**Haptic glove, left hand: product brief**

**Who and why**
- Developers of virtual-reality software want users to feel virtual objects with their own hands.
- We will sell them a wireless haptic glove. Each fingertip feels touch separately, yet stays bare for real tools and keyboards.
- The headset's cameras track the hand, so the fingers must stay in view.

**Volume and cost**
- 200 a year.
- Parts and labour under €1,000 each; tooling under €10,000 in all.

**Fit and size**
- Wrists 150 to 200 mm round, finger bases 16 to 25 mm across.
- Fingers are refitted for another user without soldering.
- Any rigid housing on the hand or arm: at most 80 mm long and 22 mm above the highest skin beneath it.
- Nothing stands more than 10 mm off a finger.
- Mass at most 100 g.

**Use**
- Full fist with the wrist bent 50° either way; under 1 N of pull on any finger.
- A 30 N snag at a finger breaks no wiring.
- 5 hours' running from a 3.7 V battery.
- On/off and strength controls on the glove; a knock against a flat surface must not work them.

**Safety and environment**
- Output stops when the radio link is lost, and stays harmless after any single fault.
- It cannot be charged while worn. Charging is by USB Type-C (shell 8.94 x 3.26 mm, plug body up to 12.35 x 6.5 mm).
- Indoor use on sweaty skin; wiped clean, never washed.

**Who makes it**
- Our own small electronics and wearables workshop, assembling by hand.
- We make rigid circuit boards but cannot etch flexible ones.

## Design

**Touch without covering the fingertip**

The bare fingertip settles the principle. A vibrator or a pushing linkage has to sit where the touch is felt. Five small gearmotors at about 10 g each would also take half of the 100 g before any linkage or battery. The nerves of the fingertip pass the base of the finger, so I stimulate them there, through electrodes in a ring, and let the current return through one large electrode at the wrist. No joint is driven, and the headset does the tracking, so there are no motors, bearings or encoders.

The return electrode must not be felt. Its face is about 35 x 25 mm, some 840 mm², against 13.5 mm² for one ring contact (3 x 4.5 mm). The current density at the wrist is about sixty times lower.

Nerves don't lie at the same angle in every finger. Each ring therefore has six pairs of contacts at 48°, from which the software chooses. That makes 12 channels a finger and 60 in all.

**Where the battery and board go**

On the back of the hand they would lie over the space that the finger leads need, as I find below. So they go on the wrist, in a pod. Laid end to end, a 30 mm cell would lengthen a 69 mm pod to 99 mm, past the 80 allowed. Stacked, it works. Above the skin come the return electrode's flange at 4.3 mm, tray and tape to 5.8, a 7 mm cell to 12.8, the board from 13.5 to 14.5, switches to 18.8, and the roof at 21.

With a budget of 0.1 A, 5 hours take 0.5 Ah. A cell of just that size would run only 4 hours once it has aged to 80% of its capacity. It takes 0.1 x 5 / 0.8, about 0.63 Ah, so the cell holds 0.7 Ah. One converter makes 5 V and a second makes 80 V at 1.5 mA, only 0.12 W; most of the rest goes to the radio and the switching.

**Slack for a fist**

Between an open hand and a fist with the wrist bent, the path over the index knuckle grows by an estimated 44 mm, taking 60° at the wrist to be safe. A free loop of that length would catch on everything, and copper can't stretch. I hide the slack in the harness instead. Two knit covers, 0.4 mm each, are bonded by 1 mm webs that leave a pocket between them. Each finger's lead lies there in loops of 2.2 mm radius, with 20 mm of lead in 6.7 mm of pocket, so a loop pays out 13 mm. The index has five loops. Ahead of them lies the hidden part of its tether, a flat polyester braid 4 x 0.8 mm that slides out through a slot. Together they take 57 + 34 = 91 mm, nearly the whole back of the hand.

An elastic thread draws each tether back with 0.15 to 0.6 N. The end stop is a 0.3 mm aramid cord, good for 100 N, from the tether's tail to a post in the pod. At the index it comes taut after 57 − 7 = 50 mm, while the lead could give 66. At the little finger it is 44 against 53, the least reserve. A snag therefore loads the cord and not the loops; inside the tether, lead and braid stretch together. A 30 N pull puts 30 / 3.14, about 10 N/mm² of shear, on the 2 mm nylon post. If the hitch rides up under the post's head, bending adds 30 x 1.05 / 0.785, about 40 N/mm² at the root, which is close to what nylon stands.

**Rings that fit and come off**

A closed ring that passes the knuckle is loose behind it. A hook-and-loop band presses differently each time it is put on. I choose a spiral spring clip: one end of the band runs through a window in the other end's tab, and pinching the two tabs opens it. On the large ring the tabs stand 100° apart, which is about 20 mm of arc, or 6 mm of bore. An 0.8 mm wall then bends by 0.4 x (1/10.9 − 1/13.9), 0.8% on average; I expect a peak near 1.1%, which nylon should stand. Eight bores from 15.2 to 22.5 mm cover the fingers. The connector sits on top. The tabs lean to either side, the tongue's by up to 63° toward the thumb, which leaves neighbouring rings little room to pass.

We can't etch flexible circuits, so the electrode strips are bought, with contacts and tracks in one piece and no joint inside the ring. The leads come as one soldered and tested loom.

Refitting without soldering calls for twelve connections in a lug 8 mm wide. A silicone pad that conducts only through its thickness lies between the strip's tab and the lead's small board, and one M1.6 stud clamps them. At 0.02 N m it pulls 0.02 / (0.2 x 0.0016), about 60 N, against 20 N for the pad. Creep in the nylon will lower the 60 N; how far is to be tested. A 0.8 mm spacer stops the squeeze of the 1 mm pad at 0.2, so rough printed faces don't matter. The stud runs in a turned stainless insert, since threads in nylon would not last through repeated refits.

**Nylon without tools**

The glove has thirteen nylon shapes, and five more bores for other hands. Moulds at about €3,000 each would come to €39,000 for the thirteen alone, against €10,000 allowed. They are all sintered in PA12, which also makes undercuts such as the ring's window free. Covers, webs, strap and foam seals are cut from sheet or band. The return electrode is a laser-cut 316 stainless blank, pressed to a shallow dish.

**Sweat, keys and charging**

Foam seals the pod's seam and the wrist electrode. The leads are potted, silicone plugs close the screw wells, and a rubber membrane lies under the keys. The keys sit 0.2 mm below the roof, so a flat knock should miss them. The charging socket opens toward the skin, where no plug can reach it while the glove is worn; a connected charger also stops the output.

Pulses are limited to 4.5 mA and 270 µs, so 1.2 µC at most. Series capacitors at the wrist electrode and at every contact bar direct current. The power key, a watchdog or a lost link switches the converter off, and the 80 V rail is emptied within 0.1 s.

**Building and opening it**

The loom is laid between the covers before they are pressed, and strap and rings follow. The pod's base is bonded to the cuff, the cords are hitched to length, and the leads are potted and clamped. Electrode, tray, cell and board go in from above, and both plugs are pushed in on the open board. The lid has no wires. Four screws from below, through holes in the cuff, hold it. For a new cell, the lid and board come off, and cell and tray lift out together.

**Against the brief**

- Touch at each bare fingertip, fingers in view: bare by layout; feeling and camera tracking to be tested.
- Wrist unit: met, 69 mm long and 21 mm high against 80 and 22; the cell's 7 mm, and its swelling into the 0.55 mm left free, are to be checked on the one chosen.
- Height on a finger: met, 8.2 mm over the bore at the tallest tab, and under 9 mm over the skin, against 10.
- Mass: 95 g by estimate, with the strap's new fastening still to come on top; to be weighed.
- 5 hours at 3.7 V: to be tested, as the 0.1 A is only a budget. On that budget the cell runs 7 hours when new, and 0.7 x 0.8 / 0.1, or 5.6 hours, at 80% of its capacity.
- Finger sizes: by estimate the eight bores take 15 to 26 mm, against 16 to 25; contact pressure, and how large rings pass each other on neighbouring fingers, to be tested.
- Wrist sizes: missed for a glove that changes hands. The strap reaches them all, but below about 175 mm the spare tail is cut off, and that strap no longer suits a thick wrist. For the next user the strap must therefore come off the cuff and be supplied in a long and a short length. Its fastening is to be worked out: it has to bear the strap's pull where strap and cuff overlap by only some 6 mm, and will add a little mass. The model below still has the strap sewn on, and it can't be released until that is changed. The pod's underside has one fixed curve, so its seat on a thin wrist is to be tested.
- Refitting without soldering: met, one stud a finger.
- Fist and bent wrist: the travel suffices on my estimates, at the little finger with 39 of 44 mm. The elastic pulls 0.6 N, but friction in the slots adds to it; to be tested.
- 30 N snag: not shown. The nylon post must be thicker, and its head wider to keep the cord on; at 2.5 mm the post's bending falls to about 20 N/mm². Then to be tested, above all at the sewn tail of the tether, at the post and on the lead inside the tether.
- Controls: met, with power, plus and minus keys on the pod.
- Knocks: not shown for a flat surface, as tolerances can use up the 0.2 mm; they must be added up and the keys sunk to suit. A corner can still press a key.
- Lost link and single faults: to be tested fault by fault. If the current limiter fails, only a contact's 100 nF capacitor surely bounds the pulse's charge, at 80 x 0.1 = 8 µC; that must be shown harmless, or a second limiter added.
- No charging while worn, USB Type-C: met; the well, 12.8 x 6.8 mm, takes the 12.35 x 6.5 mm plug body.
- Sweat and wiping: to be tested.
- Cost: not costed, nor is the tooling, which includes the electrode's press tool; both need quotes before release. Sintering without moulds, cut sheet parts and bought flex strips serve it.

The trade-off that I like least is the loom. It is potted in the pod and closed in the harness, so one broken lead costs the whole harness.

design.py (build123d, millimetres) builds the pieces and their assembly, and ends with product, the parts list, where each made piece names the folder of its shop programs. Its other words: bodies: what moves as one, the first standing still; joins: how the copies of a body hold; joints: a tree, each at 0 in the pose drawn; holds_by: the pair that keeps a setting, or hand, or load; flexible: thin and springy; cables: drawn only; order: each copy with the way it comes from, and how far; show: about six seconds of the product at work; stands: false if it is held, hung or bolted down; mounted: what a wall, door or bench holds; flexes: a piece that bends as the hinge; slings: cloth or cord fast to two bodies; bends: pressed aside as the other moves; in_place: wound, tied or threaded where it sits; yearly: how many are made in a year; spec: the ratings, loads, sizes and flows of such a product; drives: what moves each axis. Part 1 of 2:

FILE: design.py
"""Haptic glove for the left hand: five electrode rings, tethers, a fabric harness and a wrist pod."""
import math
from functools import cache

from build123d import *

# x runs along the arm to the fingers, -y to the thumb. Heights count from the skin on the crown of the wrist.
# A course is a row of straights (a length) and rolls (radius, degrees; negative turns right).

# Harness: two knit covers, bonded by two fusible webs that leave a pocket for leads and tethers
COVER_T, WEB_T = 0.4, 1
PANEL_T = 2 * COVER_T + WEB_T
CROWN, FAR_CROWN = 8, 14.5  # the flat along the middle, to the thumb's side and to the other
FAR_ROLL, NEAR_ROLL = [FAR_CROWN, (12, -42)], [CROWN, (43, -28)]
HAND_COURSE = {1: [*FAR_ROLL, 25], -1: [*NEAR_ROLL, 40]}
CUFF_COURSE = {1: [*FAR_ROLL, 3.3, (13, -48), 11.5], -1: [*NEAR_ROLL, 1.2, (11, -36), 1.5]}
CUFF_REAR, CUFF_FRONT, WAIST_X, PANEL_FRONT = -38, 34, 42, 142
CUFF_CORNER = 2
PANEL_OUTLINE = [  # x, y, corner radius
    (CUFF_REAR, 34, 0), (-32, -40, 0), (CUFF_FRONT, -40, 0), (CUFF_FRONT, -25.8, 6), (45, -25.8, 6), (74.5, -54.5, 4),
    (94, -38.5, 4), (136.5, -39.5, 4), (140.5, -3, 9), (130.5, 12, 40), (114.5, 35, 7), (80, 31, 150), (48, 24.5, 10),
    (CUFF_FRONT, 24.5, 0), (CUFF_FRONT, 34, 0)]
WEB_RIM, WEB_GAP = 2.4, 3  # the wrist's fold stays unbonded
POCKET_REAR, POCKET_HALF_W = 25.5, 22
SLOT_W = 2

# Leads: one bought cable a finger, of 12 wires AWG 46 (7 x 0.016 copper alloy in PFA, 150 V) round an aramid core.
LEAD_D = 0.6
# In the pocket each lead lies in loops, tied at every foot to an elastic thread that draws its tether back in. A loop can pay out 13 mm, and its strands are strained under 0.25%
LOOP_R, LOOP_TURN = 2.2, 260
ELASTIC_D = 0.5  # covered elastane thread, good for 300%, cut a fifth shorter than it is fitted: it pulls 0.15 N at rest and 0.6 N at the stop, at 230%
# The end stop is a check cord of braided aramid, 100 N, from the tether's tail to a post in the pod. It comes taut while 7 mm of the tether are still hidden and the lead has 8 mm of slack or more.
# A fist and a wrist bent 60 degrees together take 44 mm of the 50 to the stop at the index, 42 of 49 at the middle and third fingers, 39 of 44 at the little finger and 22 of 27 at the thumb
CORD_D, TETHER_KEPT, CORD_POST_X, CORD_POST_D, CORD_POST_H, CORD_HEAD_D = 0.3, 7, 20.7, 2, 1.2, 2.8
LEAD_PITCH, LEAD_TURN_X, LEAD_LOOP_R, LEAD_BEND, LEAD_DIVE = 4.8, 25, 4, 2, 75  # in the pod

# Tethers: a flat tubular braid, without a seam, that is fast on its lead. Both slide through the slot as one, and nothing but the elastic stretches
TETHER_W, TETHER_T = 4, 0.8
POCKET_LEVEL = COVER_T + TETHER_T / 2
TETHER_STEP, TETHER_TIP, TETHER_TAPER, RAMP_RUN, RAMP_RISE, TETHER_CLEAR = 1.2, 1.6, 4, 4.5, 0.65, 3.4
EYE_D, STUD_HOLE = 5.2, 1.8

# Rings: angles count from the top toward the thumb. The band is a spring clip without a lock, so it always closes on the finger.
# Every size fits every tether, and each finger gets the bore that suits it. With the flesh yielding 0.25 mm a kPa, the band presses 1.5 to 3.5 kPa on these fingers:
# bore 15.2: 15 to 15.8, 16: to 16.8, 16.8: to 17.8, 17.8: to 19, 19: to 20.5, 20: to 21.4, 21: to 23.5, 22.5: to 26
RING_SIZES = {"S": (16, 46, 7.2, 7.4), "M": (19, 52, 7.2, 7), "L": (21, 63, 7.6, 8.2)}  # bore of the band at rest, angle and height of the tongue's tab, height of the window's tab
OTHER_BORES = {"S": (15.2, 16.8), "M": (17.8, 20), "L": (22.5,)}  # the same bands for other hands; each takes the strip of its letter
BAND_W, TONGUE_W = 12.4, 8.4
BAND_T, BAND_GAP, SIDE_GAP = 0.8, 1, 0.5  # a pinch of 0.7 to 1 N brings the tabs together, opens the bore by 3.5 to 6 mm, and strains this wall 1.1%
WINDOW_ANGLE, WINDOW_TOP, TAB_T, TAB_R, END_R = -37, 4, 1.6, 2, 0.5
STUD_X, LUG_NOSE, LUG_W, LUG_ROOT_W, LUG_R, LUG_CHEEK_X = -11.2, -14.7, 8, 10.6, 2.5, -7.4

# The electrode strip is one flex circuit, etched by a flex house: two layers of rolled copper under coverlay, bare only at its gilt contacts and lands, with no joint in it.
# Each pair of contacts is an island, taped in the bore. Between the islands two slits leave a free neck across the strip, which takes up the bore's stretch (0.12 mm at most):
# the tracks along the neck's middle are strained under 0.3% by a full pinch, and the strip doesn't stiffen the band
STRIP_T, STRIP_W, STRIP_END, SLIT_W, NECK_W = 0.15, 12, 2.2, 0.5, 1.2
CONTACT_L, CONTACT_W, CONTACT_T, CONTACT_ROW_GAP, CONTACT_PITCH, CONTACT_PAIRS = 3, 4.5, 0.3, 2, 48, 6  # embossed
TAIL_W, TAIL_RELIEF, STIFFENER_T = 2.4, 0.3, 0.15  # its tail rises into the lug, and ends in a stiffened tab with twelve lands

# The lug is the ring's connector: a pad that conducts only through its thickness lies between the strip's tab and the lead's board
# The stud (0.02 N m, 60 N against the pad's 20) clamps cap, board, spacer, tab and floor on to the insert's head, so the spacer alone sets the squeeze: 0.2 +-0.07 of the pad's 1 +-0.05.
# Tab and board are centred on the insert and clocked by the same two cheeks, within 2 degrees each
LUG_UNDER, LUG_FLOOR, LUG_WALL, LUG_PLAY = 0.2, 1.5, 0.8, 0.1
LUG_BOARD_REAR, LUG_BOARD_FRONT, LUG_BOARD_W, LUG_BOARD_R, LUG_BOARD_T, LUG_BOARD_HOLE = -3.3, 4.8, 6.2, 0.8, 0.6, 2.5  # about the stud
LAND_PITCH, LAND_Y, LAND_L, LAND_W = 0.9, 2.2, 0.6, 0.7  # the tab's lands are 0.4 long, so the board must be 0.4 off to bridge two channels
LANDS = [((k - (CONTACT_PAIRS - 1) / 2) * LAND_PITCH, side * LAND_Y) for k in range(CONTACT_PAIRS) for side in (-1, 1)]
PAD_W, PAD_T, SPACER_D, SPACER_T = 6, 1, 3.4, 0.8  # the pad also shuts sweat out from the lands
INSERT_D, INSERT_L, INSERT_AF, INSERT_HEAD_T, INSERT_LEAD, STUD_D, STUD_L = 2.4, 2.2, 4, 0.4, 0.1, 1.6, 4  # the stud ends inside the insert
CAP_BOSS_D, CAP_ROOM_W, CAP_ROOM_L, CAP_LIP_FROM, WALLS_FROM, WALLS_H = 3.4, 5.8, 6.8, 1, -1.5, 0.7  # about the stud
INSERT_SEAT, TAB_TOP = LUG_FLOOR - LUG_WALL, LUG_FLOOR + STIFFENER_T + STRIP_T
TAIL_BEND = TAB_TOP / 2
TAB_FRONT_X = -STRIP_W / 2 - 2 * TAIL_BEND
CAP_SEAT = TAB_TOP + SPACER_T + LUG_BOARD_T
TETHER_LEVEL, LUG_TOP = CAP_SEAT + TETHER_T / 2, CAP_SEAT + TETHER_T + LUG_WALL
FINGERS = {  # ring: size, centre, (roll, pitch, yaw); slot: x, way across the panel, heading, length; leave: the tether's heading and slope in it; lane: heading, hidden length; loops: side, number
    "Thumb": dict(size="L", centre=(104, -80, -33.5), turn=(6, 3, -40), slot=(79, -45.5, -45, 11), leave=(-57, 24), lane=(-34.3, 34), loops=(1, 3)),
    "Index": dict(size="L", centre=(153.5, -38.7, -13), turn=(1, 0, 3), slot=(133.5, -29.5, -6, 9), leave=(-26, 32), lane=(-11.8, 57), loops=(1, 5)),
    "Middle": dict(size="L", centre=(156.5, -10, -10.5), turn=(0, 0, 6), slot=(135, -10, 5, 9), leave=(-5, 26), lane=(-4.5, 56), loops=(1, 5)),
    "Third": dict(size="M", centre=(149, 14.5, -11), turn=(-3, 0, 15), slot=(127.5, 8, 32, 9), leave=(20, 35), lane=(2.3, 56), loops=(1, 5)),
    "Little": dict(size="S", centre=(135, 32.7, -19.6), turn=(-8, 0, 15), slot=(111.5, 28.5, 27, 9), leave=(20, 34), lane=(6.7, 51), loops=(-1, 4))}

# Pod: sealed against sweat at anode, leads, seam, screws, keys and charging socket. Pod and harness are wiped clean, not washed
POD_HALF = [(27, 26), (33.5, 16.5), (29, -22.5), (25.5, -26)]
POD_TOP, POD_SKIRT, POD_FLARE, POD_CORNER, POD_EDGE = 21, -10, 3, 3, 1.3
WALL, PLAY, SEAM_W = 1.4, 0.3, 0.2  # glue fills the seam between lid and rim from within, down to the tongue's tip
# The lid's tongue presses a soft closed-cell gasket in the base's groove by 1.1 +-0.3 of its 3 mm. That takes 15 N all round, under which the roof gives less than 0.1
SPLIT, SEAM_GAP, SEAM_GASKET_T, SEAM_SQUEEZE = 11, 0.4, 3, 1.1
GROOVE_WALL, GROOVE_W, GROOVE_DEPTH, TONGUE_T, TONGUE_PLAY, LIP_T = 0.8, 1.5, 3.1, 0.8, 0.25, 0.9
GROOVE_FLOOR = SPLIT - GROOVE_DEPTH
SEAM_HALF, SEAM_R = [(36, 8), (28.7, 7.5), (26.3, -12.3)], 1.5
DECK, DECK_HALF_W = 3.5, 18
POSTS = [(22, 21), (-26.5, 13), (22, -21), (-22, -21)]
POST_D, BOSS_D, SCREW_D, HEAD_ROOM, SCREW_HOLE, PILOT, SCREW_SEAT, ACCESS_D = 6.2, 4.6, 2, 4.4, 2.5, 1.6, 9.5, 5.5
POD_SCREW_L, CLAMP_SCREW_L, SCREW_HEAD_H = 10, 6, 1.65
WELL_PLUG_D, WELL_PLUG_L = 5, 6  # a silicone plug, squeezed by an eighth, shuts each screw's well
RIB_H, RIB_ENDS = 2, [  # under the roof, ribs carry each screw's pull from its boss to the walls and along them
    [(22, 27), (34, 15), (22, -9)], [(-12, 27), (-35, 13), (-22, -9)], [(22, -27), (31, -21), (0, -21)], [(-22, -27), (-31, -21), (0, -21)]]
LID_PEGS = [(9.3, 14), (10.5, -14), (-10.3, -2.2)]  # bear on the board, clear of the keys' membrane
POWER_Y, POWER_D, LEVEL_Y, LEVEL_L, LEVEL_W = -2.7, 8.8, 11, 13.4, 6.8
KEY_SUNK, KEY_FLANGE, KEY_FLANGE_T, KEY_MARK = 0.2, 1, 0.8, 0.3  # a flat face that knocks the pod presses no key
KEY_FREE = 0.3  # over the flanges, so that the lid never holds a switch down
MEMBRANE_T, MEMBRANE_FREE, MEMBRANE_LAND = 0.3, 1.1, 1.3  # bonded under the lid, it seals the keys and keeps them in it
SWITCH_PITCH, SWITCH_H, SWITCH_TRAVEL = 6.8, 4.3, 0.25
SWITCH_Y = {"Power": POWER_Y, "Plus": LEVEL_Y + SWITCH_PITCH / 2, "Minus": LEVEL_Y - SWITCH_PITCH / 2}
LAMP_Y, LAMP_PITCH, LAMP_D = 23, 10.5, 1.3
LAMPS = [(k * LAMP_PITCH, LAMP_Y) for k in (-1, 0, 1)]
PIPE_TIP_D, PIPE_TIP_L, PIPE_D, PIPE_L = 1, 0.9, 2, 3.9
# The charging socket opens in a well on the skin's side: while the glove is worn, no plug goes in and no finger reaches it
USB_AT, USB_W, USB_H, USB_L, USB_PLUG_W, USB_PLUG_H = (-17.5, 20.8), 8.94, 3.26, 6.5, 12.8, 6.8  # USB Type-C shell and overmould
WELL_WALL, WELL_ROOF, USB_PLAY = 0.9, 0.8, 0.2
USB_CORD, USB_GLAND, USB_GLAND_H = 1.2, 0.9, 1.8  # the O-ring round the shell is squeezed by a quarter, and by 17% in a gland 0.2 over size

# Inside the pod
ANODE_X, ANODE_L, ANODE_W, ANODE_CORNER, ANODE_T, ANODE_PROUD = -2.5, 35, 25, 6, 0.4, 1
ANODE_CROWN, ANODE_DRAFT, ANODE_EDGE, ANODE_FLANGE, ANODE_ROOM = 60, 4, 1.8, 3.6, 1
ANODE_SEAT, GASKET_T, GASKET_GAP, ANODE_PEG = 3.9, 2, 1.2, 2  # the soft closed-cell gasket stays squeezed by about a third when the board gives under it
TRAY_Z, TRAY_T, TAPE_T, FILM_T = ANODE_SEAT + ANODE_T, 1, 0.5, 0.15
CELL_W, CELL_L, CELL_T, CELL_BOARD, CELL_REAR, CELL_ROOM = 30, 37, 7, 4, -21, 0.5  # pouch cell 703035, clear of the charging socket's well
CELL_Z = TRAY_Z + TRAY_T + TAPE_T
BOARD_Z, BOARD_T, BOARD_HOLE = 13.5, 1, 2.5
BOARD_TOP = BOARD_Z + BOARD_T
KEY_Z, WELL_TOP = BOARD_TOP + SWITCH_H + MEMBRANE_T, BOARD_Z - USB_L
BOARD_HALF = [(25.4, 24.3), (31.3, 15.8), (27.1, -21.6), (24.5, -24.2)]
BOARD_NOTCHES = [(26.3, -12, 33, 12), (12.9, 20.4, 16.5, 26)]  # for the leads and the cell's wires, from corner to corner
NOTCH_R, BOARD_PEG_AT, BOARD_PEG_D, BOARD_PEG_HOLE = 1, (28.6, 15.5), 1.7, 2  # peg and charging socket locate the board
CLAMP_X, CLAMP_Y, CLAMP_L, CLAMP_BOSS_TOP, CLAMP_SEAT = 24.4, 15.4, 4.2, 7.4, 8.8
CLAMP_PAD_T, CLAMP_GAP = 1.5, 1
ENTRY_X, ENTRY_L, ENTRY_W = 28.2, 23, 2.6
# A collar under the entry locates the pod in the outer cover, and presses a foam dam by a third: that is the potting's floor. Leads and cords leave through five notches, which the foam fills
COLLAR_T, COLLAR_PLAY, DAM_T, DAM_SQUEEZE, NOTCH_W, NOTCH_H = 0.8, 0.1, 1, 0.35, 1, 0.4
FLEX_SOCKET_X, FLEX_SOCKET, FLEX_PLUG, FLEX_PITCH = 18, (3.6, 28, 1.3), (5, 30, 0.9), 0.4
CELL_SOCKET_AT, PIN_AT, PIN_D = (12.9, 15.4), (-22.5, -5.5), 1.8

# Strap and buckle
WRIST_CENTRE, STRAP_R = (-2.9, -24), 34
STRAP_X, STRAP_W, STRAP_T, LINING_W, LINING_T = 1, 40, 1.5, 34, 1
GIRTH, GIRTHS = 198, (210, 140)  # of this wrist, and of the thickest and thinnest that the strap fits
HOOK_W, HOOK_T, STRAP_ROOT, STRAP_RETURN, HOOK_FROM, LOOP_ARC = 38, 1.5, 4, 100, 14, 135
TAIL_R = STRAP_R + STRAP_T + 2 * HOOK_T
BUCKLE_L, BUCKLE_H, BUCKLE_T, BUCKLE_BEVEL, BUCKLE_CORNER, BAR_AT = 54, 16.5, 3.4, 2, 3, 14.5
BAR_DEEP = 7.5  # the bar runs on between the strap's two legs
BUCKLE_FLANGE, FLANGE_T, STITCH_D, STITCH_PITCH = 30, 0.8, 1, 4  # degrees of the cuff's roll between the covers
BUCKLE_FOOT = (PANEL_T - FLANGE_T) / 2
CROWN_Z = STRAP_R + 2 * STRAP_T + 2 * HOOK_T + LINING_T - WRIST_CENTRE[1]

# The wearer's hand, which the harness presses a little. Rows: x, y from, y to, z from, z to, fullness of the back, share of the panel's arch
WRIST_AT, WRIST_BALL, WRIST_CREASE, SKIN = (46, -5, -22), (27, 20.5), 10, 0.3
ARM = [(-119, -41, 27, -60, -1, 2.1, 0), (-85, -39.5, 27.5, -58.5, -1, 2.1, 0), (-45, -37, 28, -57.3, 0, 2.5, 0), (-20, -36, 29, -57.2, SKIN, 2.7, 0),
       (15, -35.8, 29, -57.2, SKIN, 2.7, 0), (32, -38, 28.5, -52, SKIN, 2.5, 0.1), (44, -51, 28.5, -45, SKIN, 2.7, 0.6), (57, -63, 30, -39, SKIN, 3.5, 0.9),
       (72, -71, 33, -33, SKIN, 4, 1), (86, -72, 35.5, -31, SKIN, 4.5, 1), (96, -62, 37, -30, SKIN, 5, 1), (108, -51, 38.5, -28, SKIN, 6, 1),
       (120, -46.5, 36, -25, SKIN, 6, 1), (134, -45, 22, -22, 0, 4, 1), (142, -42, 10, -19, -1.5, 3, 1)]
KNUCKLE_LEAN = {"Thumb": 59, "Index": -8, "Middle": 0, "Third": 5, "Little": 17}  # of each axis about its finger; the rings pass each other, singly and in a fist
DIGITS = {  # from the knuckle to the tip, about the ring: x, sideways, height, radius
    "Thumb": [(-24, 0.5, -2, 14), (-14, 0, -1.5, 11.7), (-6, 0, 0, 10.7), (6, 0, 0, 10.7), (13, 0.1, 0, 10.4), (23, 0.3, 0, 10.1), (36, 1.5, 0, 8.6)],
    "Index": [(-23.5, 3.4, -7, 10.3), (-14, 1.7, -4, 10.2), (-6, 0, 0, 10.7), (6, 0, 0, 10.7), (15, 0, 0, 10), (33, 0.5, 0, 9.3), (50, 1.5, 0, 8.4), (66, 3.5, 0, 7.5)],
    "Middle": [(-25, 1.5, -1.5, 11), (-6, 0, 0, 10.7), (6, 0, 0, 10.7), (16, 0.5, 0, 10), (36, 0.5, 0, 9.2), (56, 1.5, 0, 8.5), (77, 5, 0, 7.8)],
    "Third": [(-24, 1, -1.5, 10), (-6, 0, 0, 9.7), (6, 0, 0, 9.7), (14, 0, 0, 9), (28, 0.3, 0, 8.6), (49, 0.3, 0, 7.7), (69, 0.5, 0, 7)],
    "Little": [(-21, 2, -1.5, 9), (-6, 0, 0, 8.2), (6, 0, 0, 8.2), (14, 1, 0, 7.5), (25, 2, 0, 7), (39, 2.5, 0, 6.5), (51.5, 3.5, 0, 5.8)]}

UP = (Align.CENTER, Align.CENTER, Align.MIN)
DOWN = (Align.CENTER, Align.CENTER, Align.MAX)


# ---------------------------------------------------------------- courses and outlines

def way(degrees):
    return Vector(math.cos(math.radians(degrees)), math.sin(math.radians(degrees)))


def advance(point, heading, step, share=1.0):
    """Point and heading after a share of one step of a course."""
    if not isinstance(step, tuple):
        return point + way(heading) * step * share, heading
    radius, turn = math.copysign(step[0], step[1]), step[1] * share
    return point + (way(heading + 90) - way(heading + turn + 90)) * radius, heading + turn


def step_length(step):
    return step[0] * math.radians(abs(step[1])) if isinstance(step, tuple) else step


def station(start, heading, course, run=math.inf):
    """Point and heading at a run along a course, or at its end."""
    point = Vector(start)
    for step in course:
        point, heading = advance(point, heading, step, min(max(run / step_length(step), 0), 1))
        run -= step_length(step)
    return point, heading


def ribbon(start, heading, course, low, high):
    """The section of a sheet that lies between two offsets to the left of a course."""
    point, sides = Vector(start), {low: [], high: []}
    for step in course:
        marks = [advance(point, heading, step, share) for share in (0, 0.5, 1)]
        for offset, edges in sides.items():
            a, b, c = (p + way(h + 90) * offset for p, h in marks)
            edges.append(Edge.make_three_point_arc(a, b, c) if isinstance(step, tuple) else Edge.make_line(a, c))
        point, heading = marks[-1]
    ends = [Edge.make_line(sides[low][k] @ t, sides[high][k] @ t) for k, t in ((0, 0), (-1, 1))]
    face = Face(Wire([*sides[low], *sides[high], *ends]))
    return face if face.normal_at().Z > 0 else -face


def outline(corners):
    """A polygon from (x, y, corner radius)."""
    with BuildSketch(mode=Mode.PRIVATE) as plan:
        points = [c[:2] for c in corners]
        area = sum(a[0] * b[1] - a[1] * b[0] for a, b in zip(points, points[1:] + points[:1]))
        Polygon(*(points if area > 0 else points[::-1]), align=None)
        for x, y, radius in corners:
            if radius:
                fillet(plan.vertices().sort_by_distance((x, y, 0))[0], radius)
    return plan.sketch


def symmetric(half, radius):
    return outline([(x, y, radius) for x, y in half] + [(-x, y, radius) for x, y in reversed(half)])


def across(side, x=0):
    """The plane of one half of the harness's section: side 1 lies toward the little finger."""
    return Plane((x, 0, 0), x_dir=(0, side, 0), z_dir=(side, 0, 0))


# ---------------------------------------------------------------- harness

def draped(low, high):
    """An untrimmed layer of the harness between two heights over the skin."""
    with BuildPart(mode=Mode.PRIVATE) as layer:
        for side in (1, -1):
            for course, x0, x1 in ((CUFF_COURSE, CUFF_REAR - 1, WAIST_X), (HAND_COURSE, WAIST_X, PANEL_FRONT)):
                with BuildSketch(across(side, x0)):
                    add(ribbon((0, 0), 0, course[side], low, high))
                extrude(amount=x1 - x0, dir=(1, 0, 0))
    return layer.part


def on_panel(x, run, level):
    """The tangent plane of the panel at a run across it."""
    side = 1 if run > 0 else -1
    point, heading = station((0, 0), 0, HAND_COURSE[side], abs(run))
    normal = way(heading + 90)
    point += normal * level
    return Plane((x, side * point.X, point.Y), x_dir=(1, 0, 0), z_dir=(0, side * normal.X, normal.Y))


def slot_place(finger):
    x, run = FINGERS[finger]["slot"][:2]
    return on_panel(x, run, PANEL_T / 2).location


def anode_plan(more):
    with BuildSketch(mode=Mode.PRIVATE) as plan:
        RectangleRounded(ANODE_L + 2 * more, ANODE_W + 2 * more, ANODE_CORNER + more)
    return plan.sketch


def well_plan(more):
    with BuildSketch(mode=Mode.PRIVATE) as plan:
        with Locations(USB_AT):
            RectangleRounded(USB_PLUG_W + 2 * more, USB_PLUG_H + 2 * more, 2 + more)
    return plan.sketch


def entry_plan(more):
    with BuildSketch(mode=Mode.PRIVATE) as plan:
        with Locations((ENTRY_X, 0)):
            SlotOverall(ENTRY_L + 2 * more, ENTRY_W + 2 * more, rotation=90)
    return plan.sketch


def trimmed_layer(low, high):
    """A layer cut to the harness's outline, with the anode's window and the holes that reach the charging socket and the pod's screws."""
    with BuildPart(mode=Mode.PRIVATE) as layer:
        add(draped(low, high))
        with BuildSketch():
            add(outline(PANEL_OUTLINE))
            with Locations((ANODE_X, 0)):
                add(anode_plan(ANODE_ROOM), mode=Mode.SUBTRACT)
            with Locations(*POSTS):
                Circle(ACCESS_D / 2, mode=Mode.SUBTRACT)
            add(well_plan(PLAY), mode=Mode.SUBTRACT)
        extrude(amount=CROWN_Z, both=True, mode=Mode.INTERSECT)
        for side in (1, -1):
            point, heading = station((0, 0), 0, CUFF_COURSE[side])
            point += way(heading + 90) * (low + high) / 2
            through = [e for e in layer.edges() if e.length < 2 * (high - low) and (Vector(side * e.center().Y, e.center().Z) - point).length < 0.05]
            fillet(through, CUFF_CORNER if side > 0 else CUFF_CORNER / 2)
    return layer.part


def slots():
    with BuildPart(mode=Mode.PRIVATE) as cutters:
        for finger, sizes in FINGERS.items():
            heading, length = sizes["slot"][2:]
            with BuildSketch(Plane(slot_place(finger))):
                SlotOverall(length, SLOT_W, rotation=heading + 90)
            extrude(amount=PANEL_T, both=True)
    return cutters.part


def make_inner_cover():
    with BuildPart() as cover:
        add(trimmed_layer(0, COVER_T))
        add(slots(), mode=Mode.SUBTRACT)
    return cover.part


def make_outer_cover():
    with BuildPart() as cover:
        add(trimmed_layer(COVER_T + WEB_T, PANEL_T))
        add(slots(), mode=Mode.SUBTRACT)
        with BuildSketch():  # the leads rise here into the pod
            add(entry_plan(COLLAR_T + COLLAR_PLAY))
        extrude(amount=PANEL_T + 1, both=True, mode=Mode.SUBTRACT)
    return cover.part


def squared_web(half):
    """A web from its lower half, with its cut edges square to the cloth."""
    over = draped(PANEL_T / 2, PANEL_T)
    with BuildPart(mode=Mode.PRIVATE) as web:
        for face in half.faces():
            if all(over.is_inside(corner, 1e-3) for corner in face.vertices()):
                thicken(face, amount=WEB_T / 2, both=True)
    return web.part


def make_cuff_web():
    with BuildPart() as web:
        add(trimmed_layer(COVER_T, PANEL_T / 2))
        split(bisect_by=Plane.YZ.offset(WAIST_X - WEB_GAP), keep=Keep.BOTTOM)
        with BuildSketch():  # the pocket begins here
            with Locations((WAIST_X, 0)):
                RectangleRounded(2 * (WAIST_X - POCKET_REAR), 2 * POCKET_HALF_W, 3)
        extrude(amount=CROWN_Z, both=True, mode=Mode.SUBTRACT)
        with BuildSketch(across(-1, STRAP_X)):  # room for the buckle's flange
            add(flange_section(0, PANEL_T, 2))
        extrude(amount=BUCKLE_L / 2 + PLAY, both=True, mode=Mode.SUBTRACT)
    return squared_web(web.part)


def make_panel_web():  # only a rim: leads and tethers lie free within it
    with BuildPart() as web:
        add(trimmed_layer(COVER_T, PANEL_T / 2))
        split(bisect_by=Plane.YZ.offset(WAIST_X + 1), keep=Keep.TOP)
        with BuildSketch():
            add(outline(PANEL_OUTLINE[3:14]))
            offset(amount=-WEB_RIM)
        extrude(amount=CROWN_Z, both=True, mode=Mode.SUBTRACT)
    return squared_web(web.part)


# ---------------------------------------------------------------- tethers

def ring_place(finger):
    roll, pitch, yaw = FINGERS[finger]["turn"]
    return Pos(FINGERS[finger]["centre"]) * Rot(0, 0, yaw) * Rot(0, pitch, 0) * Rot(roll, 0, 0)


def bore_radius(finger):
    return RING_SIZES[FINGERS[finger]["size"]][0] / 2


def lug_place(finger):
    """On the ring's bore, under the stud."""
    return ring_place(finger) * Pos(STUD_X, 0, bore_radius(finger))


def in_pocket(point, heading, level=POCKET_LEVEL):
    """Place, way and normal in the pocket, from a point and a heading in the flat of the panel."""
    plane = on_panel(point.X, point.Y, level)
    return plane.origin, plane.x_dir * way(heading).X + plane.y_dir * way(heading).Y, plane.z_dir


def on_lane(finger, back, aside=0.0):
    """A point in the flat of the panel, behind a slot on the line along which its elastic pulls."""
    heading = FINGERS[finger]["lane"][0]
    return Vector(FINGERS[finger]["slot"][:2]) - way(heading) * back + way(heading + 90) * aside


def loops(finger, radius, turn):
    side, count = FINGERS[finger]["loops"]
    return [(radius, side * way_round * turn / 4) for way_round in (1, 1, -1, -1, -1, -1, 1, 1)] * count


def loop_path(finger):
    """Start, heading and course of a lead's loops in the flat of the panel, from the elastic's fixed end to the tether."""
    (heading, hidden), course = FINGERS[finger]["lane"], loops(finger, LOOP_R, LOOP_TURN)
    return on_lane(finger, hidden + station((0, 0), 0, course)[0].X), heading, course


def fan_path(finger):
    """A bend, a straight and a bend from the pod's collar to the first foot of a lead's loops."""
    start, (end, heading, _) = Vector(ENTRY_X + ENTRY_W / 2 + COLLAR_T, lead_y(finger)), loop_path(finger)
    radius = math.copysign(LOOP_R, end.Y - start.Y)
    between = end - start - (way(heading + 90) + way(90)) * radius
    run = math.sqrt(between.length ** 2 - 4 * radius ** 2)
    turn = math.degrees(math.atan2(between.Y, between.X) + math.atan2(2 * radius, run))
    return start, 0, [(LOOP_R, turn), run, (LOOP_R, heading - turn)]


def cord_path(finger):
    """The check cord lies on the lead in flatter loops, and slides through their ties. It isn't sewn to the cloth: at the stop it runs straight from the collar to the tether's tail."""
    (start, heading, course), (collar, _, fan) = loop_path(finger), fan_path(finger)
    span, half = station((0, 0), 0, course)[0].X, math.radians(LOOP_TURN / 2)
    length = (on_lane(finger, TETHER_KEPT) - collar).length - sum(map(step_length, fan))
    for _ in range(8):
        half -= (length * math.sin(half) - span * half) / (length * math.cos(half) - span)
    return start, heading, loops(finger, 2 * length / len(course) / half, 2 * math.degrees(half))


def tether_stations(finger):
    """Place, way and normal of a tether: along its lane, in the slot, at the lug's mouth, at the stud and at its end."""
    sizes, slot, eye = FINGERS[finger], Plane(slot_place(finger)), Plane(lug_place(finger) * Pos(0, 0, TETHER_LEVEL))
    (heading, hidden), (leave, slope) = sizes["lane"], sizes["leave"]

    def level(degrees):
        return slot.x_dir * way(degrees).X + slot.y_dir * way(degrees).Y

    rising = level(leave) * way(slope).X + slot.z_dir * way(slope).Y
    aim = eye.origin - slot.origin
    aim = (aim - eye.z_dir * aim.dot(eye.z_dir)).normalized()
    return [*[in_pocket(on_lane(finger, back), heading) for back in (hidden, (hidden + 3 * RAMP_RUN) / 2, 3 * RAMP_RUN)],
            in_pocket(on_lane(finger, 0) - way((heading + 2 * leave) / 3) * RAMP_RUN, (heading + leave) / 2),
            (slot.origin + slot.z_dir * RAMP_RISE, rising, rising.cross(level(sizes["slot"][2] + 90)).normalized()),
            *[(eye.origin + aim * run, aim, eye.z_dir) for run in (-TETHER_CLEAR, 0, EYE_D / 2)]]


@cache
def tether_planes(finger):
    """Planes across a tether at short steps, with z along it and x across its width."""
    stations, planes = tether_stations(finger), []
    for (start, go, up), (end, come, next_up) in zip(stations, stations[1:]):
        line = Edge.make_spline([start, end], [go * (end - start).length, come * (end - start).length], parameters=[0, 1], scale=False)
        count = math.ceil(line.length / TETHER_STEP)
        for share in (k / count for k in range(bool(planes), count + 1)):
            normal = up + (next_up - up) * share * share * (3 - 2 * share)
            planes.append(Plane(line @ share, x_dir=normal.cross(line % share), z_dir=line % share))
    return planes


def make_tether(finger):
    """The braid is bound down on its lead and sewn to its check cord at the hidden end, and spread to an eye round the cap's boss."""
    planes, eye = tether_planes(finger), lug_place(finger) * Pos(0, 0, TETHER_LEVEL)

    def width(plane):
        taper = min((plane.origin - planes[0].origin).length / TETHER_TAPER, 1)
        spread = max(1 - ((plane.origin - eye.position).length / EYE_D * 2) ** 2, 0)
        return TETHER_TIP + (TETHER_W - TETHER_TIP) * taper + (EYE_D - TETHER_W) * spread

    with BuildPart() as tether:
        for plane in planes:
            with BuildSketch(plane):
                SlotOverall(width(plane), TETHER_T)
        loft()
        for plane in (planes[0].offset(-TETHER_STEP), *planes[:-3]):
            with BuildSketch(plane):
                Circle(LEAD_D / 2)
        loft(mode=Mode.SUBTRACT)
        with Locations(eye):
            Cylinder(CAP_BOSS_D / 2 + 0.05, 2 * TETHER_T, mode=Mode.SUBTRACT)
    return tether.part


# ---------------------------------------------------------------- rings

def round_ring(degrees):
    """The plane through a ring's axis at an angle: x along the finger, y outward."""
    return Plane(Rot(90 + degrees, 0, 0))


def lug_plan():
    front = -TONGUE_W / 2 - SIDE_GAP
    return outline([(LUG_NOSE, -LUG_W / 2, LUG_R), (STUD_X + 1.5, -LUG_W / 2, 0), (front, -LUG_ROOT_W / 2, 0),
                    (front, LUG_ROOT_W / 2, 0), (STUD_X + 1.5, LUG_W / 2, 0), (LUG_NOSE, LUG_W / 2, LUG_R)])


def make_ring(size, other_bore=None):
    """A spiral band: the tongue runs through the window of the wide tab, and pinching the two tabs opens it."""
    bore, tab_angle, tongue_top, tab_top = RING_SIZES[size]
    bore = other_bore or bore
    inner, outer, lift = bore / 2, bore / 2 + BAND_T + BAND_GAP, 0.35 * bore
    lift_angle = math.degrees(math.acos((inner - lift) / (outer - lift)))
    lift_run = (outer - lift) * math.sin(math.radians(lift_angle))
    lead = math.degrees(TAB_T / inner)
    course = [(outer, WINDOW_ANGLE - lead - tab_angle), (lift, -lift_angle), lift_run, (inner, lead + lift_angle - 360)]
    tip = way(90 + tab_angle) * outer
    margin, between_cheeks = -TONGUE_W / 2 - SIDE_GAP, LUG_BOARD_W + 2 * LUG_PLAY
    with BuildPart() as ring:
        with BuildSketch(Plane.YZ):
            add(ribbon(tip, tab_angle, course[:2], 0, BAND_T))
        extrude(amount=TONGUE_W / 2, both=True)
        with BuildSketch(Plane.YZ):
            add(ribbon(*station(tip, tab_angle, course[:2]), course[2:], 0, BAND_T))
        extrude(amount=BAND_W / 2, both=True)
        with BuildSketch(round_ring(WINDOW_ANGLE)):
            add(outline([(-BAND_W / 2, inner, 0), (BAND_W / 2, inner, 0), (BAND_W / 2, inner + tab_top, TAB_R), (-BAND_W / 2, inner + tab_top, TAB_R)]))
            with Locations((0, inner + (BAND_T + WINDOW_TOP) / 2)):
                RectangleRounded(-2 * margin, WINDOW_TOP - BAND_T, 0.4, mode=Mode.SUBTRACT)
        extrude(amount=TAB_T / 2, both=True)
        with BuildSketch(round_ring(tab_angle)):
            add(outline([(-TONGUE_W / 2, outer, 0), (TONGUE_W / 2, outer, 0), (TONGUE_W / 2, inner + tongue_top, TAB_R), (-TONGUE_W / 2, inner + tongue_top, TAB_R)]))
        extrude(amount=TAB_T / 2, both=True)
        fillet(ring.edges().sort_by_distance(round_ring(WINDOW_ANGLE).from_local_coords((0, inner, -TAB_T / 2)))[0], END_R)  # the inner end can't nip the skin
        with BuildPart():  # the lug: a floor between two walls, which rise to cheeks
            with BuildSketch(Plane.XZ):
                walls_x, walls_top = STUD_X + WALLS_FROM, inner + LUG_FLOOR + WALLS_H
                Polygon((LUG_NOSE, inner + LUG_FLOOR), (LUG_NOSE, inner + LUG_UNDER), (LUG_CHEEK_X - 2, inner + LUG_UNDER), (-BAND_W / 2, inner - 1.5), (margin, inner - 1.5),
                        (margin, outer + BAND_T), (-BAND_W / 2, inner + LUG_TOP), (LUG_CHEEK_X + PLAY, inner + LUG_TOP), (LUG_CHEEK_X, inner + LUG_TOP - PLAY),
                        (LUG_CHEEK_X, walls_top), (walls_x, walls_top), (walls_x, inner + LUG_FLOOR), align=None)
            extrude(amount=LUG_ROOT_W, both=True)
            with BuildSketch():
                add(lug_plan())
            extrude(amount=bore, mode=Mode.INTERSECT)
            Cylinder(inner + LUG_UNDER, 4 * BAND_W, rotation=(0, 90, 0), mode=Mode.SUBTRACT)
            with Locations((LUG_NOSE, 0, inner + LUG_FLOOR), (TAB_FRONT_X, 0, 0)):  # the tab's seat, and the gap through which it goes up edgewise
                Box(BAND_W, between_cheeks, bore, align=(Align.MIN, Align.CENTER, Align.MIN), mode=Mode.SUBTRACT)
            with BuildSketch(Plane.YZ.offset(LUG_CHEEK_X)):  # lead-in for the board
                with Locations((0, inner + LUG_TOP)):
                    Trapezoid(between_cheeks + 2 * PLAY, 2 * PLAY, math.degrees(math.atan(2)), rotation=180, align=(Align.CENTER, Align.MIN))
            extrude(amount=BAND_W / 2, mode=Mode.SUBTRACT)
            with Locations((STUD_X, 0, inner)):
                Cylinder(INSERT_D / 2 + LUG_PLAY, 2 * LUG_TOP, mode=Mode.SUBTRACT)
            with BuildSketch(Plane.XY.offset(inner + INSERT_SEAT)):  # this pocket keeps the insert from turning
                with Locations((STUD_X, 0)):
                    RegularPolygon(INSERT_AF / 2 + LUG_PLAY, 6, major_radius=False, rotation=90)
            extrude(amount=-LUG_FLOOR, mode=Mode.SUBTRACT)
        with BuildSketch(Plane.XZ):  # the band's edge is eased where the strip's tail turns up
            Polygon((-BAND_W / 2, inner - TAIL_RELIEF), (-BAND_W / 2 + 4 * TAIL_RELIEF, inner - TAIL_RELIEF), (-BAND_W / 2, inner + TAIL_RELIEF), align=None)
        extrude(amount=TAIL_W / 2 + LUG_PLAY, both=True, mode=Mode.SUBTRACT)
    return ring.part


def lug_board_plan(front=LUG_BOARD_FRONT):
    half = LUG_BOARD_W / 2
    return outline([(LUG_BOARD_REAR, -half, LUG_BOARD_R), (front, -half, 0), (front, half, 0), (LUG_BOARD_REAR, half, LUG_BOARD_R)])


def make_lug_cap():
    """The top of the lug, which stays on the tether when a ring is changed. Its nose lies sunk between the lug's cheeks."""
    foot, roof, board_front = CAP_SEAT - LUG_BOARD_T, CAP_SEAT + TETHER_T, STUD_X + LUG_BOARD_FRONT + LUG_PLAY
    with BuildPart() as cap:
        with BuildSketch(Plane.XY.offset(foot)):
            add(lug_plan())
            split(bisect_by=Plane.YZ.offset(LUG_CHEEK_X - LUG_PLAY), keep=Keep.BOTTOM)
        extrude(amount=LUG_TOP - foot)
        with BuildSketch(Plane.XY.offset(foot)):
            with Locations((board_front + LUG_WALL, 0)):
                Rectangle(LUG_BOARD_FRONT, LUG_BOARD_W, align=(Align.MAX, Align.CENTER))
        extrude(amount=roof - foot)
        with BuildSketch(Plane.XY.offset(foot)):  # the board's pocket, with a lip at each side and at the front
            with Locations((board_front, 0)):
                Rectangle(2 * LUG_W, LUG_BOARD_W + 2 * LUG_PLAY, align=(Align.MAX, Align.CENTER))
        extrude(amount=LUG_BOARD_T, mode=Mode.SUBTRACT)
        with BuildSketch(Plane.XY.offset(foot)):  # room for the tether's eye and the wires; filled with epoxy, it seals their joints and backs the board
            with Locations((STUD_X + CAP_LIP_FROM, 0)):
                Rectangle(2 * LUG_W, 2 * LUG_W, align=(Align.MAX, Align.CENTER))
            with Locations((STUD_X, 0)):
                Rectangle(CAP_ROOM_L, CAP_ROOM_W)
                Circle(CAP_BOSS_D / 2, mode=Mode.SUBTRACT)
        extrude(amount=roof - foot, mode=Mode.SUBTRACT)
        with Locations((STUD_X, 0, 0)):
            Cylinder(STUD_HOLE / 2, LUG_TOP, align=UP, mode=Mode.SUBTRACT)
    return cap.part


def make_lug_board():  # twelve lands on each face: the lead is soldered to one, and the other meets the pad
    with BuildPart() as board:
        with BuildSketch():
            add(lug_board_plan())
            Circle(LUG_BOARD_HOLE / 2, mode=Mode.SUBTRACT)
        extrude(amount=LUG_BOARD_T)
    return board.part


def make_lug_pad():  # it grips the spacer, and so stays on its ring
    with BuildPart() as pad:
        with BuildSketch():
            RectangleRounded(PAD_W, PAD_W, LUG_BOARD_R)
            Circle(SPACER_D / 2 - 0.05, mode=Mode.SUBTRACT)
        extrude(amount=PAD_T)
    return pad.part


def make_lug_spacer():
    with BuildPart() as spacer:
        Cylinder(SPACER_D / 2, SPACER_T, align=UP)
        Cylinder(LUG_BOARD_HOLE / 2, SPACER_T, align=UP, mode=Mode.SUBTRACT)
    return spacer.part


def make_insert():  # it goes in from below, and its head lies under the floor
    with BuildPart() as insert:
        with BuildSketch():
            RegularPolygon(INSERT_AF / 2, 6, major_radius=False, rotation=90)
        extrude(amount=-INSERT_HEAD_T)
        Cylinder(INSERT_D / 2, INSERT_L, align=UP)
        chamfer(insert.edges().sort_by(Axis.Z)[-1], INSERT_LEAD)
        Cylinder(STUD_D / 2, 2 * INSERT_L, mode=Mode.SUBTRACT)
    return insert.part


def strip_tail(radius):
    """From the strip's rear edge, up behind the band, to the tab."""
    with BuildPart(mode=Mode.PRIVATE) as tail:
        with BuildSketch(Plane.XZ):
            add(ribbon((STRIP_T - STRIP_W / 2, radius - STRIP_T / 2), 180, [STRIP_T, (TAIL_BEND, -90), (TAIL_BEND, 90)], -STRIP_T / 2, STRIP_T / 2))
        extrude(amount=TAIL_W / 2, both=True)
    return tail.part


def bore_arc(radius, start, end, depth):
    """The section of what lines a bore to a depth, between two angles."""
    return ribbon(way(90 + start) * radius, 180 + start, [(radius, end - start)], 0, depth)


def make_strip(size):
    radius, pairs = RING_SIZES[size][0] / 2, [k * CONTACT_PITCH for k in range(CONTACT_PAIRS)]
    end, contact, slit = (math.degrees(run / radius) for run in (STRIP_END, CONTACT_L / 2, (NECK_W + SLIT_W) / 2))
    with BuildPart() as strip:
        with BuildSketch(Plane.YZ):
            add(bore_arc(radius, -end, pairs[-1] + end, STRIP_T))
        extrude(amount=STRIP_W / 2, both=True)
        with BuildSketch(*[Plane(Rot(angle + CONTACT_PITCH / 2 + side * slit, 0, 0) * Pos(side * (NECK_W + SLIT_W), 0, radius)) for angle in pairs[:-1] for side in (1, -1)]):
            SlotOverall(STRIP_W + 2 * SLIT_W, SLIT_W)
        extrude(amount=2 * STRIP_T, both=True, mode=Mode.SUBTRACT)
        with BuildSketch(*[Plane.YZ.offset(row * (CONTACT_W + CONTACT_ROW_GAP) / 2) for row in (1, -1)]):
            add([bore_arc(radius - STRIP_T, angle - contact, angle + contact, CONTACT_T) for angle in pairs])
        extrude(amount=CONTACT_W / 2, both=True)
        add(strip_tail(radius))
        with BuildSketch(Plane((STUD_X, 0, radius + LUG_FLOOR))):
            add(lug_board_plan(TAB_FRONT_X - STUD_X))
            Circle(LUG_BOARD_HOLE / 2, mode=Mode.SUBTRACT)
        extrude(amount=TAB_TOP - LUG_FLOOR)
    return strip.part


def make_lug_seal():  # non-sag sealant, struck flush: it shuts the gap between floor and band, and buries the tail
    with BuildPart() as seal:
        with Locations((TAB_FRONT_X, 0, 0)):
            Box(-BAND_W / 2 - TAB_FRONT_X, LUG_BOARD_W + 2 * LUG_PLAY, TAB_TOP, align=(Align.MIN, Align.CENTER, Align.MIN))
        add(strip_tail(0), mode=Mode.SUBTRACT)
    return seal.part


# ---------------------------------------------------------------- strap and buckle

def cuff_edge():
    """Point and heading at which the cuff ends on the thumb side."""
    return station((0, 0), 0, CUFF_COURSE[-1])


def flange_section(low, high, more=0):
    """The buckle's flange, which follows the cuff back from its edge."""
    edge, heading = cuff_edge()
    return ribbon(edge + way(heading) * more, heading + 180, [CUFF_COURSE[-1][-1] + more, (CUFF_COURSE[-1][-2][0], BUCKLE_FLANGE + more)], -high, -low)


def buckle_plane():
    """On the cuff's edge: x along the arm, y up the cuff, z outward."""
    edge, heading = cuff_edge()
    normal = way(heading + 90)
    return Plane((0, -edge.X, edge.Y), x_dir=(1, 0, 0), z_dir=(0, -normal.X, normal.Y))


def bar_centre():
    bar = buckle_plane().from_local_coords((0, -BAR_AT, BUCKLE_FOOT + BUCKLE_T / 2))
    return Vector(bar.Y, bar.Z)


def make_buckle():
    plane, top = buckle_plane(), BUCKLE_FOOT + BUCKLE_T
    slot = STRAP_T + LINING_T + HOOK_T + PLAY
    with BuildPart() as buckle:
        with BuildSketch(plane.offset(BUCKLE_FOOT)):
            add(outline([(-BUCKLE_L / 2, 0, 0), (-BUCKLE_L / 2, -BUCKLE_H, BUCKLE_CORNER), (BUCKLE_L / 2, -BUCKLE_H, BUCKLE_CORNER), (BUCKLE_L / 2, 0, 0)]))
            with Locations((0, HOOK_T + slot - BAR_AT)):
                Rectangle(STRAP_W + 1, BUCKLE_H, align=(Align.CENTER, Align.MAX), mode=Mode.SUBTRACT)
        extrude(amount=BUCKLE_T)
        chamfer(buckle.edges().sort_by_distance(plane.from_local_coords((0, 0, top)))[0], BUCKLE_BEVEL)
        with BuildSketch(Plane.YZ):
            with Locations(Pos(bar_centre()) * Rot(0, 0, 90 - bar_tangent()[1]) * Pos(BAR_DEEP / 2 - HOOK_T, 0)):
                SlotOverall(BAR_DEEP, 2 * HOOK_T)
        extrude(amount=STRAP_W / 2 + 1.5, both=True)
        with BuildSketch(across(-1)):  # sewn between the covers
            add(flange_section(BUCKLE_FOOT, BUCKLE_FOOT + FLANGE_T))
        extrude(amount=BUCKLE_L / 2, both=True)
        with Locations(plane.location * Pos(0, STITCH_PITCH, BUCKLE_FOOT)):
            with GridLocations(STITCH_PITCH, 0, BUCKLE_L // STITCH_PITCH, 1):
                Cylinder(STITCH_D / 2, 2 * PANEL_T, mode=Mode.SUBTRACT)
    return buckle.part


def bar_tangent():
    """Length and turn of the straight from the buckle's bar to the wrist, along the line where hook meets loop."""
    to_bar, radius = bar_centre() - Vector(WRIST_CENTRE), STRAP_R + STRAP_T + HOOK_T
    return math.sqrt(to_bar.length ** 2 - radius ** 2), math.degrees(math.atan2(to_bar.Y, -to_bar.X) - math.acos(radius / to_bar.length)) + 180


def strap_course():
    """The strap's face toward the skin: down from the cuff, under the wrist, round the bar and back."""
    run, turn = bar_tangent()
    stack = STRAP_T + HOOK_T
    return (WRIST_CENTRE[0] + STRAP_R, WRIST_CENTRE[1] + STRAP_ROOT), -90, [
        STRAP_ROOT, (STRAP_R, -turn), run, (stack, 180), run, (STRAP_R + 2 * stack, STRAP_RETURN)]


def lining_course():
    start, heading, course = strap_course()
    skip = 8
    return *station(start, heading, [course[0], (STRAP_R, -skip)]), [(STRAP_R, course[1][1] + skip), *course[2:]]


def loop_course():
    start, heading, course = strap_course()
    return start, heading, [course[0], (STRAP_R, -LOOP_ARC)]


def second_hook_course():
    """On a thin wrist this tape has gone round the bar, and takes the place of the one on the tail."""
    run, turn = bar_tangent()
    return *station(*loop_course()), [(STRAP_R, LOOP_ARC - turn), run - BAR_DEEP + HOOK_T - PLAY]


def hook_course():
    start, heading, course = strap_course()
    radius = course[-1][0]
    return *station(start, heading, [*course[:-1], (radius, HOOK_FROM)]), [(radius, STRAP_RETURN - HOOK_FROM)]


def webbing(course, low, high, width):
    with BuildPart(mode=Mode.PRIVATE) as band:
        with BuildSketch(Plane.YZ):
            add(ribbon(*course, low, high))
        extrude(amount=width / 2, both=True)
    return band.part


def make_strap():
    return webbing(strap_course(), 0, STRAP_T, STRAP_W)


def make_lining():
    return webbing(lining_course(), -LINING_T, 0, LINING_W)


def make_loop_tape():
    return webbing(loop_course(), STRAP_T, STRAP_T + HOOK_T, HOOK_W)


def make_second_hook_tape():
    return webbing(second_hook_course(), STRAP_T, STRAP_T + HOOK_T, HOOK_W)

def make_hook_tape():
    return webbing(hook_course(), STRAP_T, STRAP_T + HOOK_T, HOOK_W)


# ---------------------------------------------------------------- pod

def pod_plan(z, inset):
    with BuildSketch(mode=Mode.PRIVATE) as plan:
        add(symmetric(POD_HALF, POD_CORNER))
        offset(amount=(POD_TOP - z) * math.tan(math.radians(POD_FLARE)) - inset)
    return plan.sketch


def pod_block(z0, z1, inset=0.0):
    """The pod's flared outside, or what lies an inset within it, between two heights."""
    with BuildPart(mode=Mode.PRIVATE) as block:
        with BuildSketch(Plane.XY.offset(z0)):
            add(pod_plan(z0, inset))
        extrude(amount=z1 - z0, taper=POD_FLARE)
    return block.part


def saddle(level):
    """All that lies under a height over the cuff."""
    with BuildPart(mode=Mode.PRIVATE) as under:
        for side in (1, -1):
            with BuildSketch(across(side)):
                add(ribbon((0, 0), 0, CUFF_COURSE[side], -14, level))
            extrude(amount=-CUFF_REAR, both=True)
    return under.part


def pod_band(z0, z1, outer, inner):
    """A band round the pod between two heights and two insets."""
    with BuildPart(mode=Mode.PRIVATE) as band:
        add(pod_block(z0, z1, outer))
        add(pod_block(z0 - 1, z1 + 1, inner), mode=Mode.SUBTRACT)
    return band.part


def usb_plan(more):
    """What lies a distance round the charging socket's shell."""
    with BuildSketch(mode=Mode.PRIVATE) as plan:
        SlotOverall(USB_W + 2 * more, USB_H + 2 * more)
    return plan.sketch


def lead_y(finger):
    return LEAD_PITCH * (list(FINGERS).index(finger) - (len(FINGERS) - 1) / 2)


def cord_post(finger):
    return Vector(CORD_POST_X, lead_y(finger) + LEAD_PITCH / 2, DECK)


def make_pod_base():
    gland_floor, collar_foot = WELL_TOP + WELL_ROOF, COVER_T + DAM_T - DAM_SQUEEZE
    with BuildPart() as base:
        add(pod_block(POD_SKIRT, SPLIT))
        with BuildPart(mode=Mode.SUBTRACT):
            add(pod_block(POD_SKIRT, GROOVE_FLOOR - GROOVE_WALL, WALL))
            add(pod_block(DECK, SPLIT + 1, GROOVE_W + 2 * GROOVE_WALL))
            add(saddle(PANEL_T + WALL), mode=Mode.SUBTRACT)
            with Locations((0, 0, DECK)):
                Box(-2 * CUFF_REAR, 2 * DECK_HALF_W, -POD_SKIRT, align=DOWN, mode=Mode.SUBTRACT)
        with Locations(*[(x, y, BOARD_Z) for x, y in POSTS]):
            Cylinder(POST_D / 2, BOARD_Z - POD_SKIRT, align=DOWN)
            Cylinder(SCREW_HOLE / 2, BOARD_Z, align=DOWN, mode=Mode.SUBTRACT)
        with Locations(*[(x, y, SCREW_SEAT) for x, y in POSTS]):
            Cylinder(HEAD_ROOM / 2, SCREW_SEAT - POD_SKIRT, align=DOWN, mode=Mode.SUBTRACT)
        with Locations(*[(CLAMP_X, side * CLAMP_Y, CLAMP_BOSS_TOP) for side in (1, -1)]):
            Cylinder(CLAMP_L / 2, CLAMP_BOSS_TOP - DECK + 1, align=DOWN)
            Cylinder(PILOT / 2, CLAMP_BOSS_TOP - CLAMP_SEAT + CLAMP_SCREW_L + 0.5, align=DOWN, mode=Mode.SUBTRACT)
        with Locations(*[cord_post(finger) for finger in FINGERS]):  # each check cord is hitched under a head
            Cylinder(CORD_POST_D / 2, CORD_POST_H, align=UP)
            with Locations((0, 0, CORD_POST_H)):
                Cylinder(CORD_HEAD_D / 2, GROOVE_WALL, align=UP)
        with Locations((*BOARD_PEG_AT, BOARD_Z)):
            Cylinder(BOARD_PEG_D, BOARD_Z - DECK + 1, align=DOWN)
            Cylinder(BOARD_PEG_D / 2, BOARD_T + PLAY, align=UP)
            with Locations((0, 0, BOARD_T + PLAY)):
                Cone(BOARD_PEG_D / 2, BOARD_PEG_D / 2 - PLAY, 2 * PLAY, align=UP)
        with BuildSketch(Plane.XY.offset(gland_floor)):  # the charging socket's well
            add(well_plan(WELL_WALL))
            with Locations(USB_AT):
                Rectangle(USB_PLUG_W + 2 * WELL_WALL, POD_HALF[0][1] - USB_AT[1], align=(Align.CENTER, Align.MIN))
        extrude(amount=POD_SKIRT - WELL_TOP)
        with BuildSketch(Plane.XY.offset(WELL_TOP)):
            add(well_plan(0))
        extrude(amount=2 * POD_SKIRT, mode=Mode.SUBTRACT)
        with BuildSketch(Plane((*USB_AT, gland_floor))):  # the O-ring's gland, with a lead-in
            add(usb_plan(USB_GLAND + WELL_WALL))
        extrude(amount=USB_GLAND_H)
        with BuildSketch(Plane((*USB_AT, gland_floor))):
            add(usb_plan(USB_GLAND))
        extrude(amount=SPLIT - gland_floor, mode=Mode.SUBTRACT)
        with BuildSketch(Plane((*USB_AT, gland_floor + USB_GLAND_H))):
            add(usb_plan(USB_GLAND + USB_PLAY))
        extrude(amount=-2 * USB_PLAY, taper=30, mode=Mode.SUBTRACT)
        with BuildSketch(Plane((*USB_AT, WELL_TOP))):
            add(usb_plan(USB_PLAY))
        extrude(amount=WELL_ROOF, mode=Mode.SUBTRACT)
        add(pod_band(GROOVE_FLOOR, SPLIT + 1, GROOVE_WALL, GROOVE_WALL + GROOVE_W), mode=Mode.SUBTRACT)
        with BuildSketch(Plane.XY.offset(ANODE_SEAT - GASKET_GAP)):  # seat of the anode's gasket
            with Locations((ANODE_X, 0)):
                add(anode_plan(ANODE_FLANGE + PLAY))
        extrude(amount=GASKET_GAP, mode=Mode.SUBTRACT)
        peg = way(45) * (ANODE_CORNER + ANODE_FLANGE + PLAY + ANODE_PEG / 2 - 0.05)
        with Locations((ANODE_X, 0, ANODE_SEAT - GASKET_GAP)):  # four pegs locate the anode under the sprung pin
            with GridLocations(ANODE_L - 2 * (ANODE_CORNER - peg.X), ANODE_W - 2 * (ANODE_CORNER - peg.Y), 2, 2):
                Cylinder(ANODE_PEG / 2, GASKET_T + TRAY_T, align=UP)
        with BuildSketch():  # openings for the anode and the leads
            with Locations((ANODE_X, 0)):
                add(anode_plan(ANODE_ROOM))
            add(entry_plan(0))
        extrude(amount=DECK + 0.5, mode=Mode.SUBTRACT)
        add(saddle(PANEL_T), mode=Mode.SUBTRACT)
        with BuildPart():  # the entry's collar
            with BuildSketch():
                add(entry_plan(COLLAR_T))
                add(entry_plan(0), mode=Mode.SUBTRACT)
            extrude(amount=PANEL_T)
            add(saddle(collar_foot), mode=Mode.SUBTRACT)
            with Locations(*[(ENTRY_X, lead_y(finger) + CORD_D / 2, collar_foot + NOTCH_H) for finger in FINGERS]):
                Box(ENTRY_W, NOTCH_W, DAM_T, align=(Align.MIN, Align.CENTER, Align.MAX), mode=Mode.SUBTRACT)
    return base.part


@cache
def pod_top():
    """The shell from which the seam parts lid and rim."""
    with BuildPart(mode=Mode.PRIVATE) as shell:
        add(pod_block(SPLIT + SEAM_GAP, POD_TOP))
        fillet(shell.edges().group_by(Axis.Z)[-1], POD_EDGE)
        add(pod_block(SPLIT, POD_TOP - WALL, WALL), mode=Mode.SUBTRACT)
        with BuildSketch(Plane.XY.offset(POD_TOP - WALL)):
            for post, ends in zip(POSTS, RIB_ENDS):
                for end in ends:
                    SlotArc(Edge.make_line(post, end), WALL)
            add(pod_plan(POD_TOP - WALL, WALL / 2), mode=Mode.INTERSECT)
        extrude(amount=-RIB_H)
        tongue = GROOVE_WALL + TONGUE_PLAY
        add(pod_band(GROOVE_FLOOR + SEAM_GASKET_T - SEAM_SQUEEZE, SPLIT + SEAM_GAP + LIP_T, tongue, tongue + TONGUE_T))
    return shell.part


def lid_plan(more):
    with BuildSketch(mode=Mode.PRIVATE) as plan:
        half = [(SEAM_HALF[0][0], 30, 0), (*SEAM_HALF[0], 0), *[(x, y, SEAM_R) for x, y in SEAM_HALF[1:]]]
        add(outline(half + [(-x, y, r) for x, y, r in reversed(half)]))
        offset(amount=more)
    return plan.sketch


def screw_bosses(places):
    with BuildPart(mode=Mode.PRIVATE) as bosses:
        with Locations(*[(x, y, BOARD_TOP) for x, y in places]):
            Cylinder(BOSS_D / 2, POD_TOP - WALL / 2 - BOARD_TOP, align=UP)
    return bosses.part


def pilots(places):
    with BuildPart(mode=Mode.PRIVATE) as holes:
        with Locations(*[(x, y, BOARD_TOP) for x, y in places]):
            Cylinder(PILOT / 2, SCREW_SEAT + POD_SCREW_L + 0.55 - BOARD_TOP, align=UP)
            Cone(SCREW_D / 2 + 0.1, PILOT / 2, 0.3, align=UP)
    return holes.part


def membrane_plan(more):
    """What lies a distance round the keys' flanges."""
    near, far = POWER_Y - POWER_D / 2, LEVEL_Y + LEVEL_L / 2
    with BuildSketch(mode=Mode.PRIVATE) as plan:
        with Locations((0, (near + far) / 2)):
            SlotOverall(far - near + 2 * (KEY_FLANGE + more), POWER_D + 2 * (KEY_FLANGE + more), rotation=90)
    return plan.sketch


def make_pod_lid():
    ceiling = POD_TOP - WALL
    with BuildPart() as lid:
        add(pod_top())
        with BuildSketch():
            add(lid_plan(-SEAM_W / 2))
        extrude(amount=POD_TOP + 1, mode=Mode.INTERSECT)
        with Locations((0, SEAM_HALF[2][1], ceiling)):  # this lip lies under the rim
            Box(2 * SEAM_HALF[2][0] - 6, 3, LIP_T, align=DOWN)
        add(screw_bosses(POSTS[:2]))
        add(pilots(POSTS[:2]), mode=Mode.SUBTRACT)
        with Locations(*[(x, y, BOARD_TOP) for x, y in LID_PEGS]):
            Cylinder(1, ceiling - BOARD_TOP, align=UP)
        with Locations((FLEX_SOCKET_X, 0, ceiling)):  # this rib keeps the leads' plug in its socket
            Box(WALL, FLEX_SOCKET[1] / 2, ceiling - BOARD_TOP - FLEX_SOCKET[2] - FLEX_PLUG[2] - PLAY, align=DOWN)
        with BuildSketch(Plane.XY.offset(KEY_Z)):  # land for the membrane
            add(membrane_plan(MEMBRANE_FREE + MEMBRANE_LAND))
            add(membrane_plan(MEMBRANE_FREE), mode=Mode.SUBTRACT)
        extrude(amount=ceiling - KEY_Z)
        with BuildSketch(Plane.XY.offset(ceiling)):
            with Locations((0, POWER_Y)):
                Circle(POWER_D / 2 + PLAY)
            with Locations((0, LEVEL_Y)):
                SlotOverall(LEVEL_L + 2 * PLAY, LEVEL_W + 2 * PLAY, rotation=90)
            with Locations(*LAMPS):
                Circle(LAMP_D / 2)
        extrude(amount=WALL, mode=Mode.SUBTRACT)
        with BuildSketch(Plane.XY.offset(ceiling)):
            with Locations((0, POWER_Y)):
                Circle(POWER_D / 2 + KEY_FLANGE + PLAY)
            with Locations((0, LEVEL_Y)):
                SlotOverall(LEVEL_L + 2 * (KEY_FLANGE + PLAY), LEVEL_W + 2 * (KEY_FLANGE + PLAY), rotation=90)
            with Locations((0, (POWER_Y + LEVEL_Y) / 2)):
                Rectangle(LEVEL_W, LEVEL_Y - POWER_Y)
        extrude(amount=KEY_Z + KEY_FLANGE_T + KEY_FREE - ceiling, mode=Mode.SUBTRACT)
    return lid.part
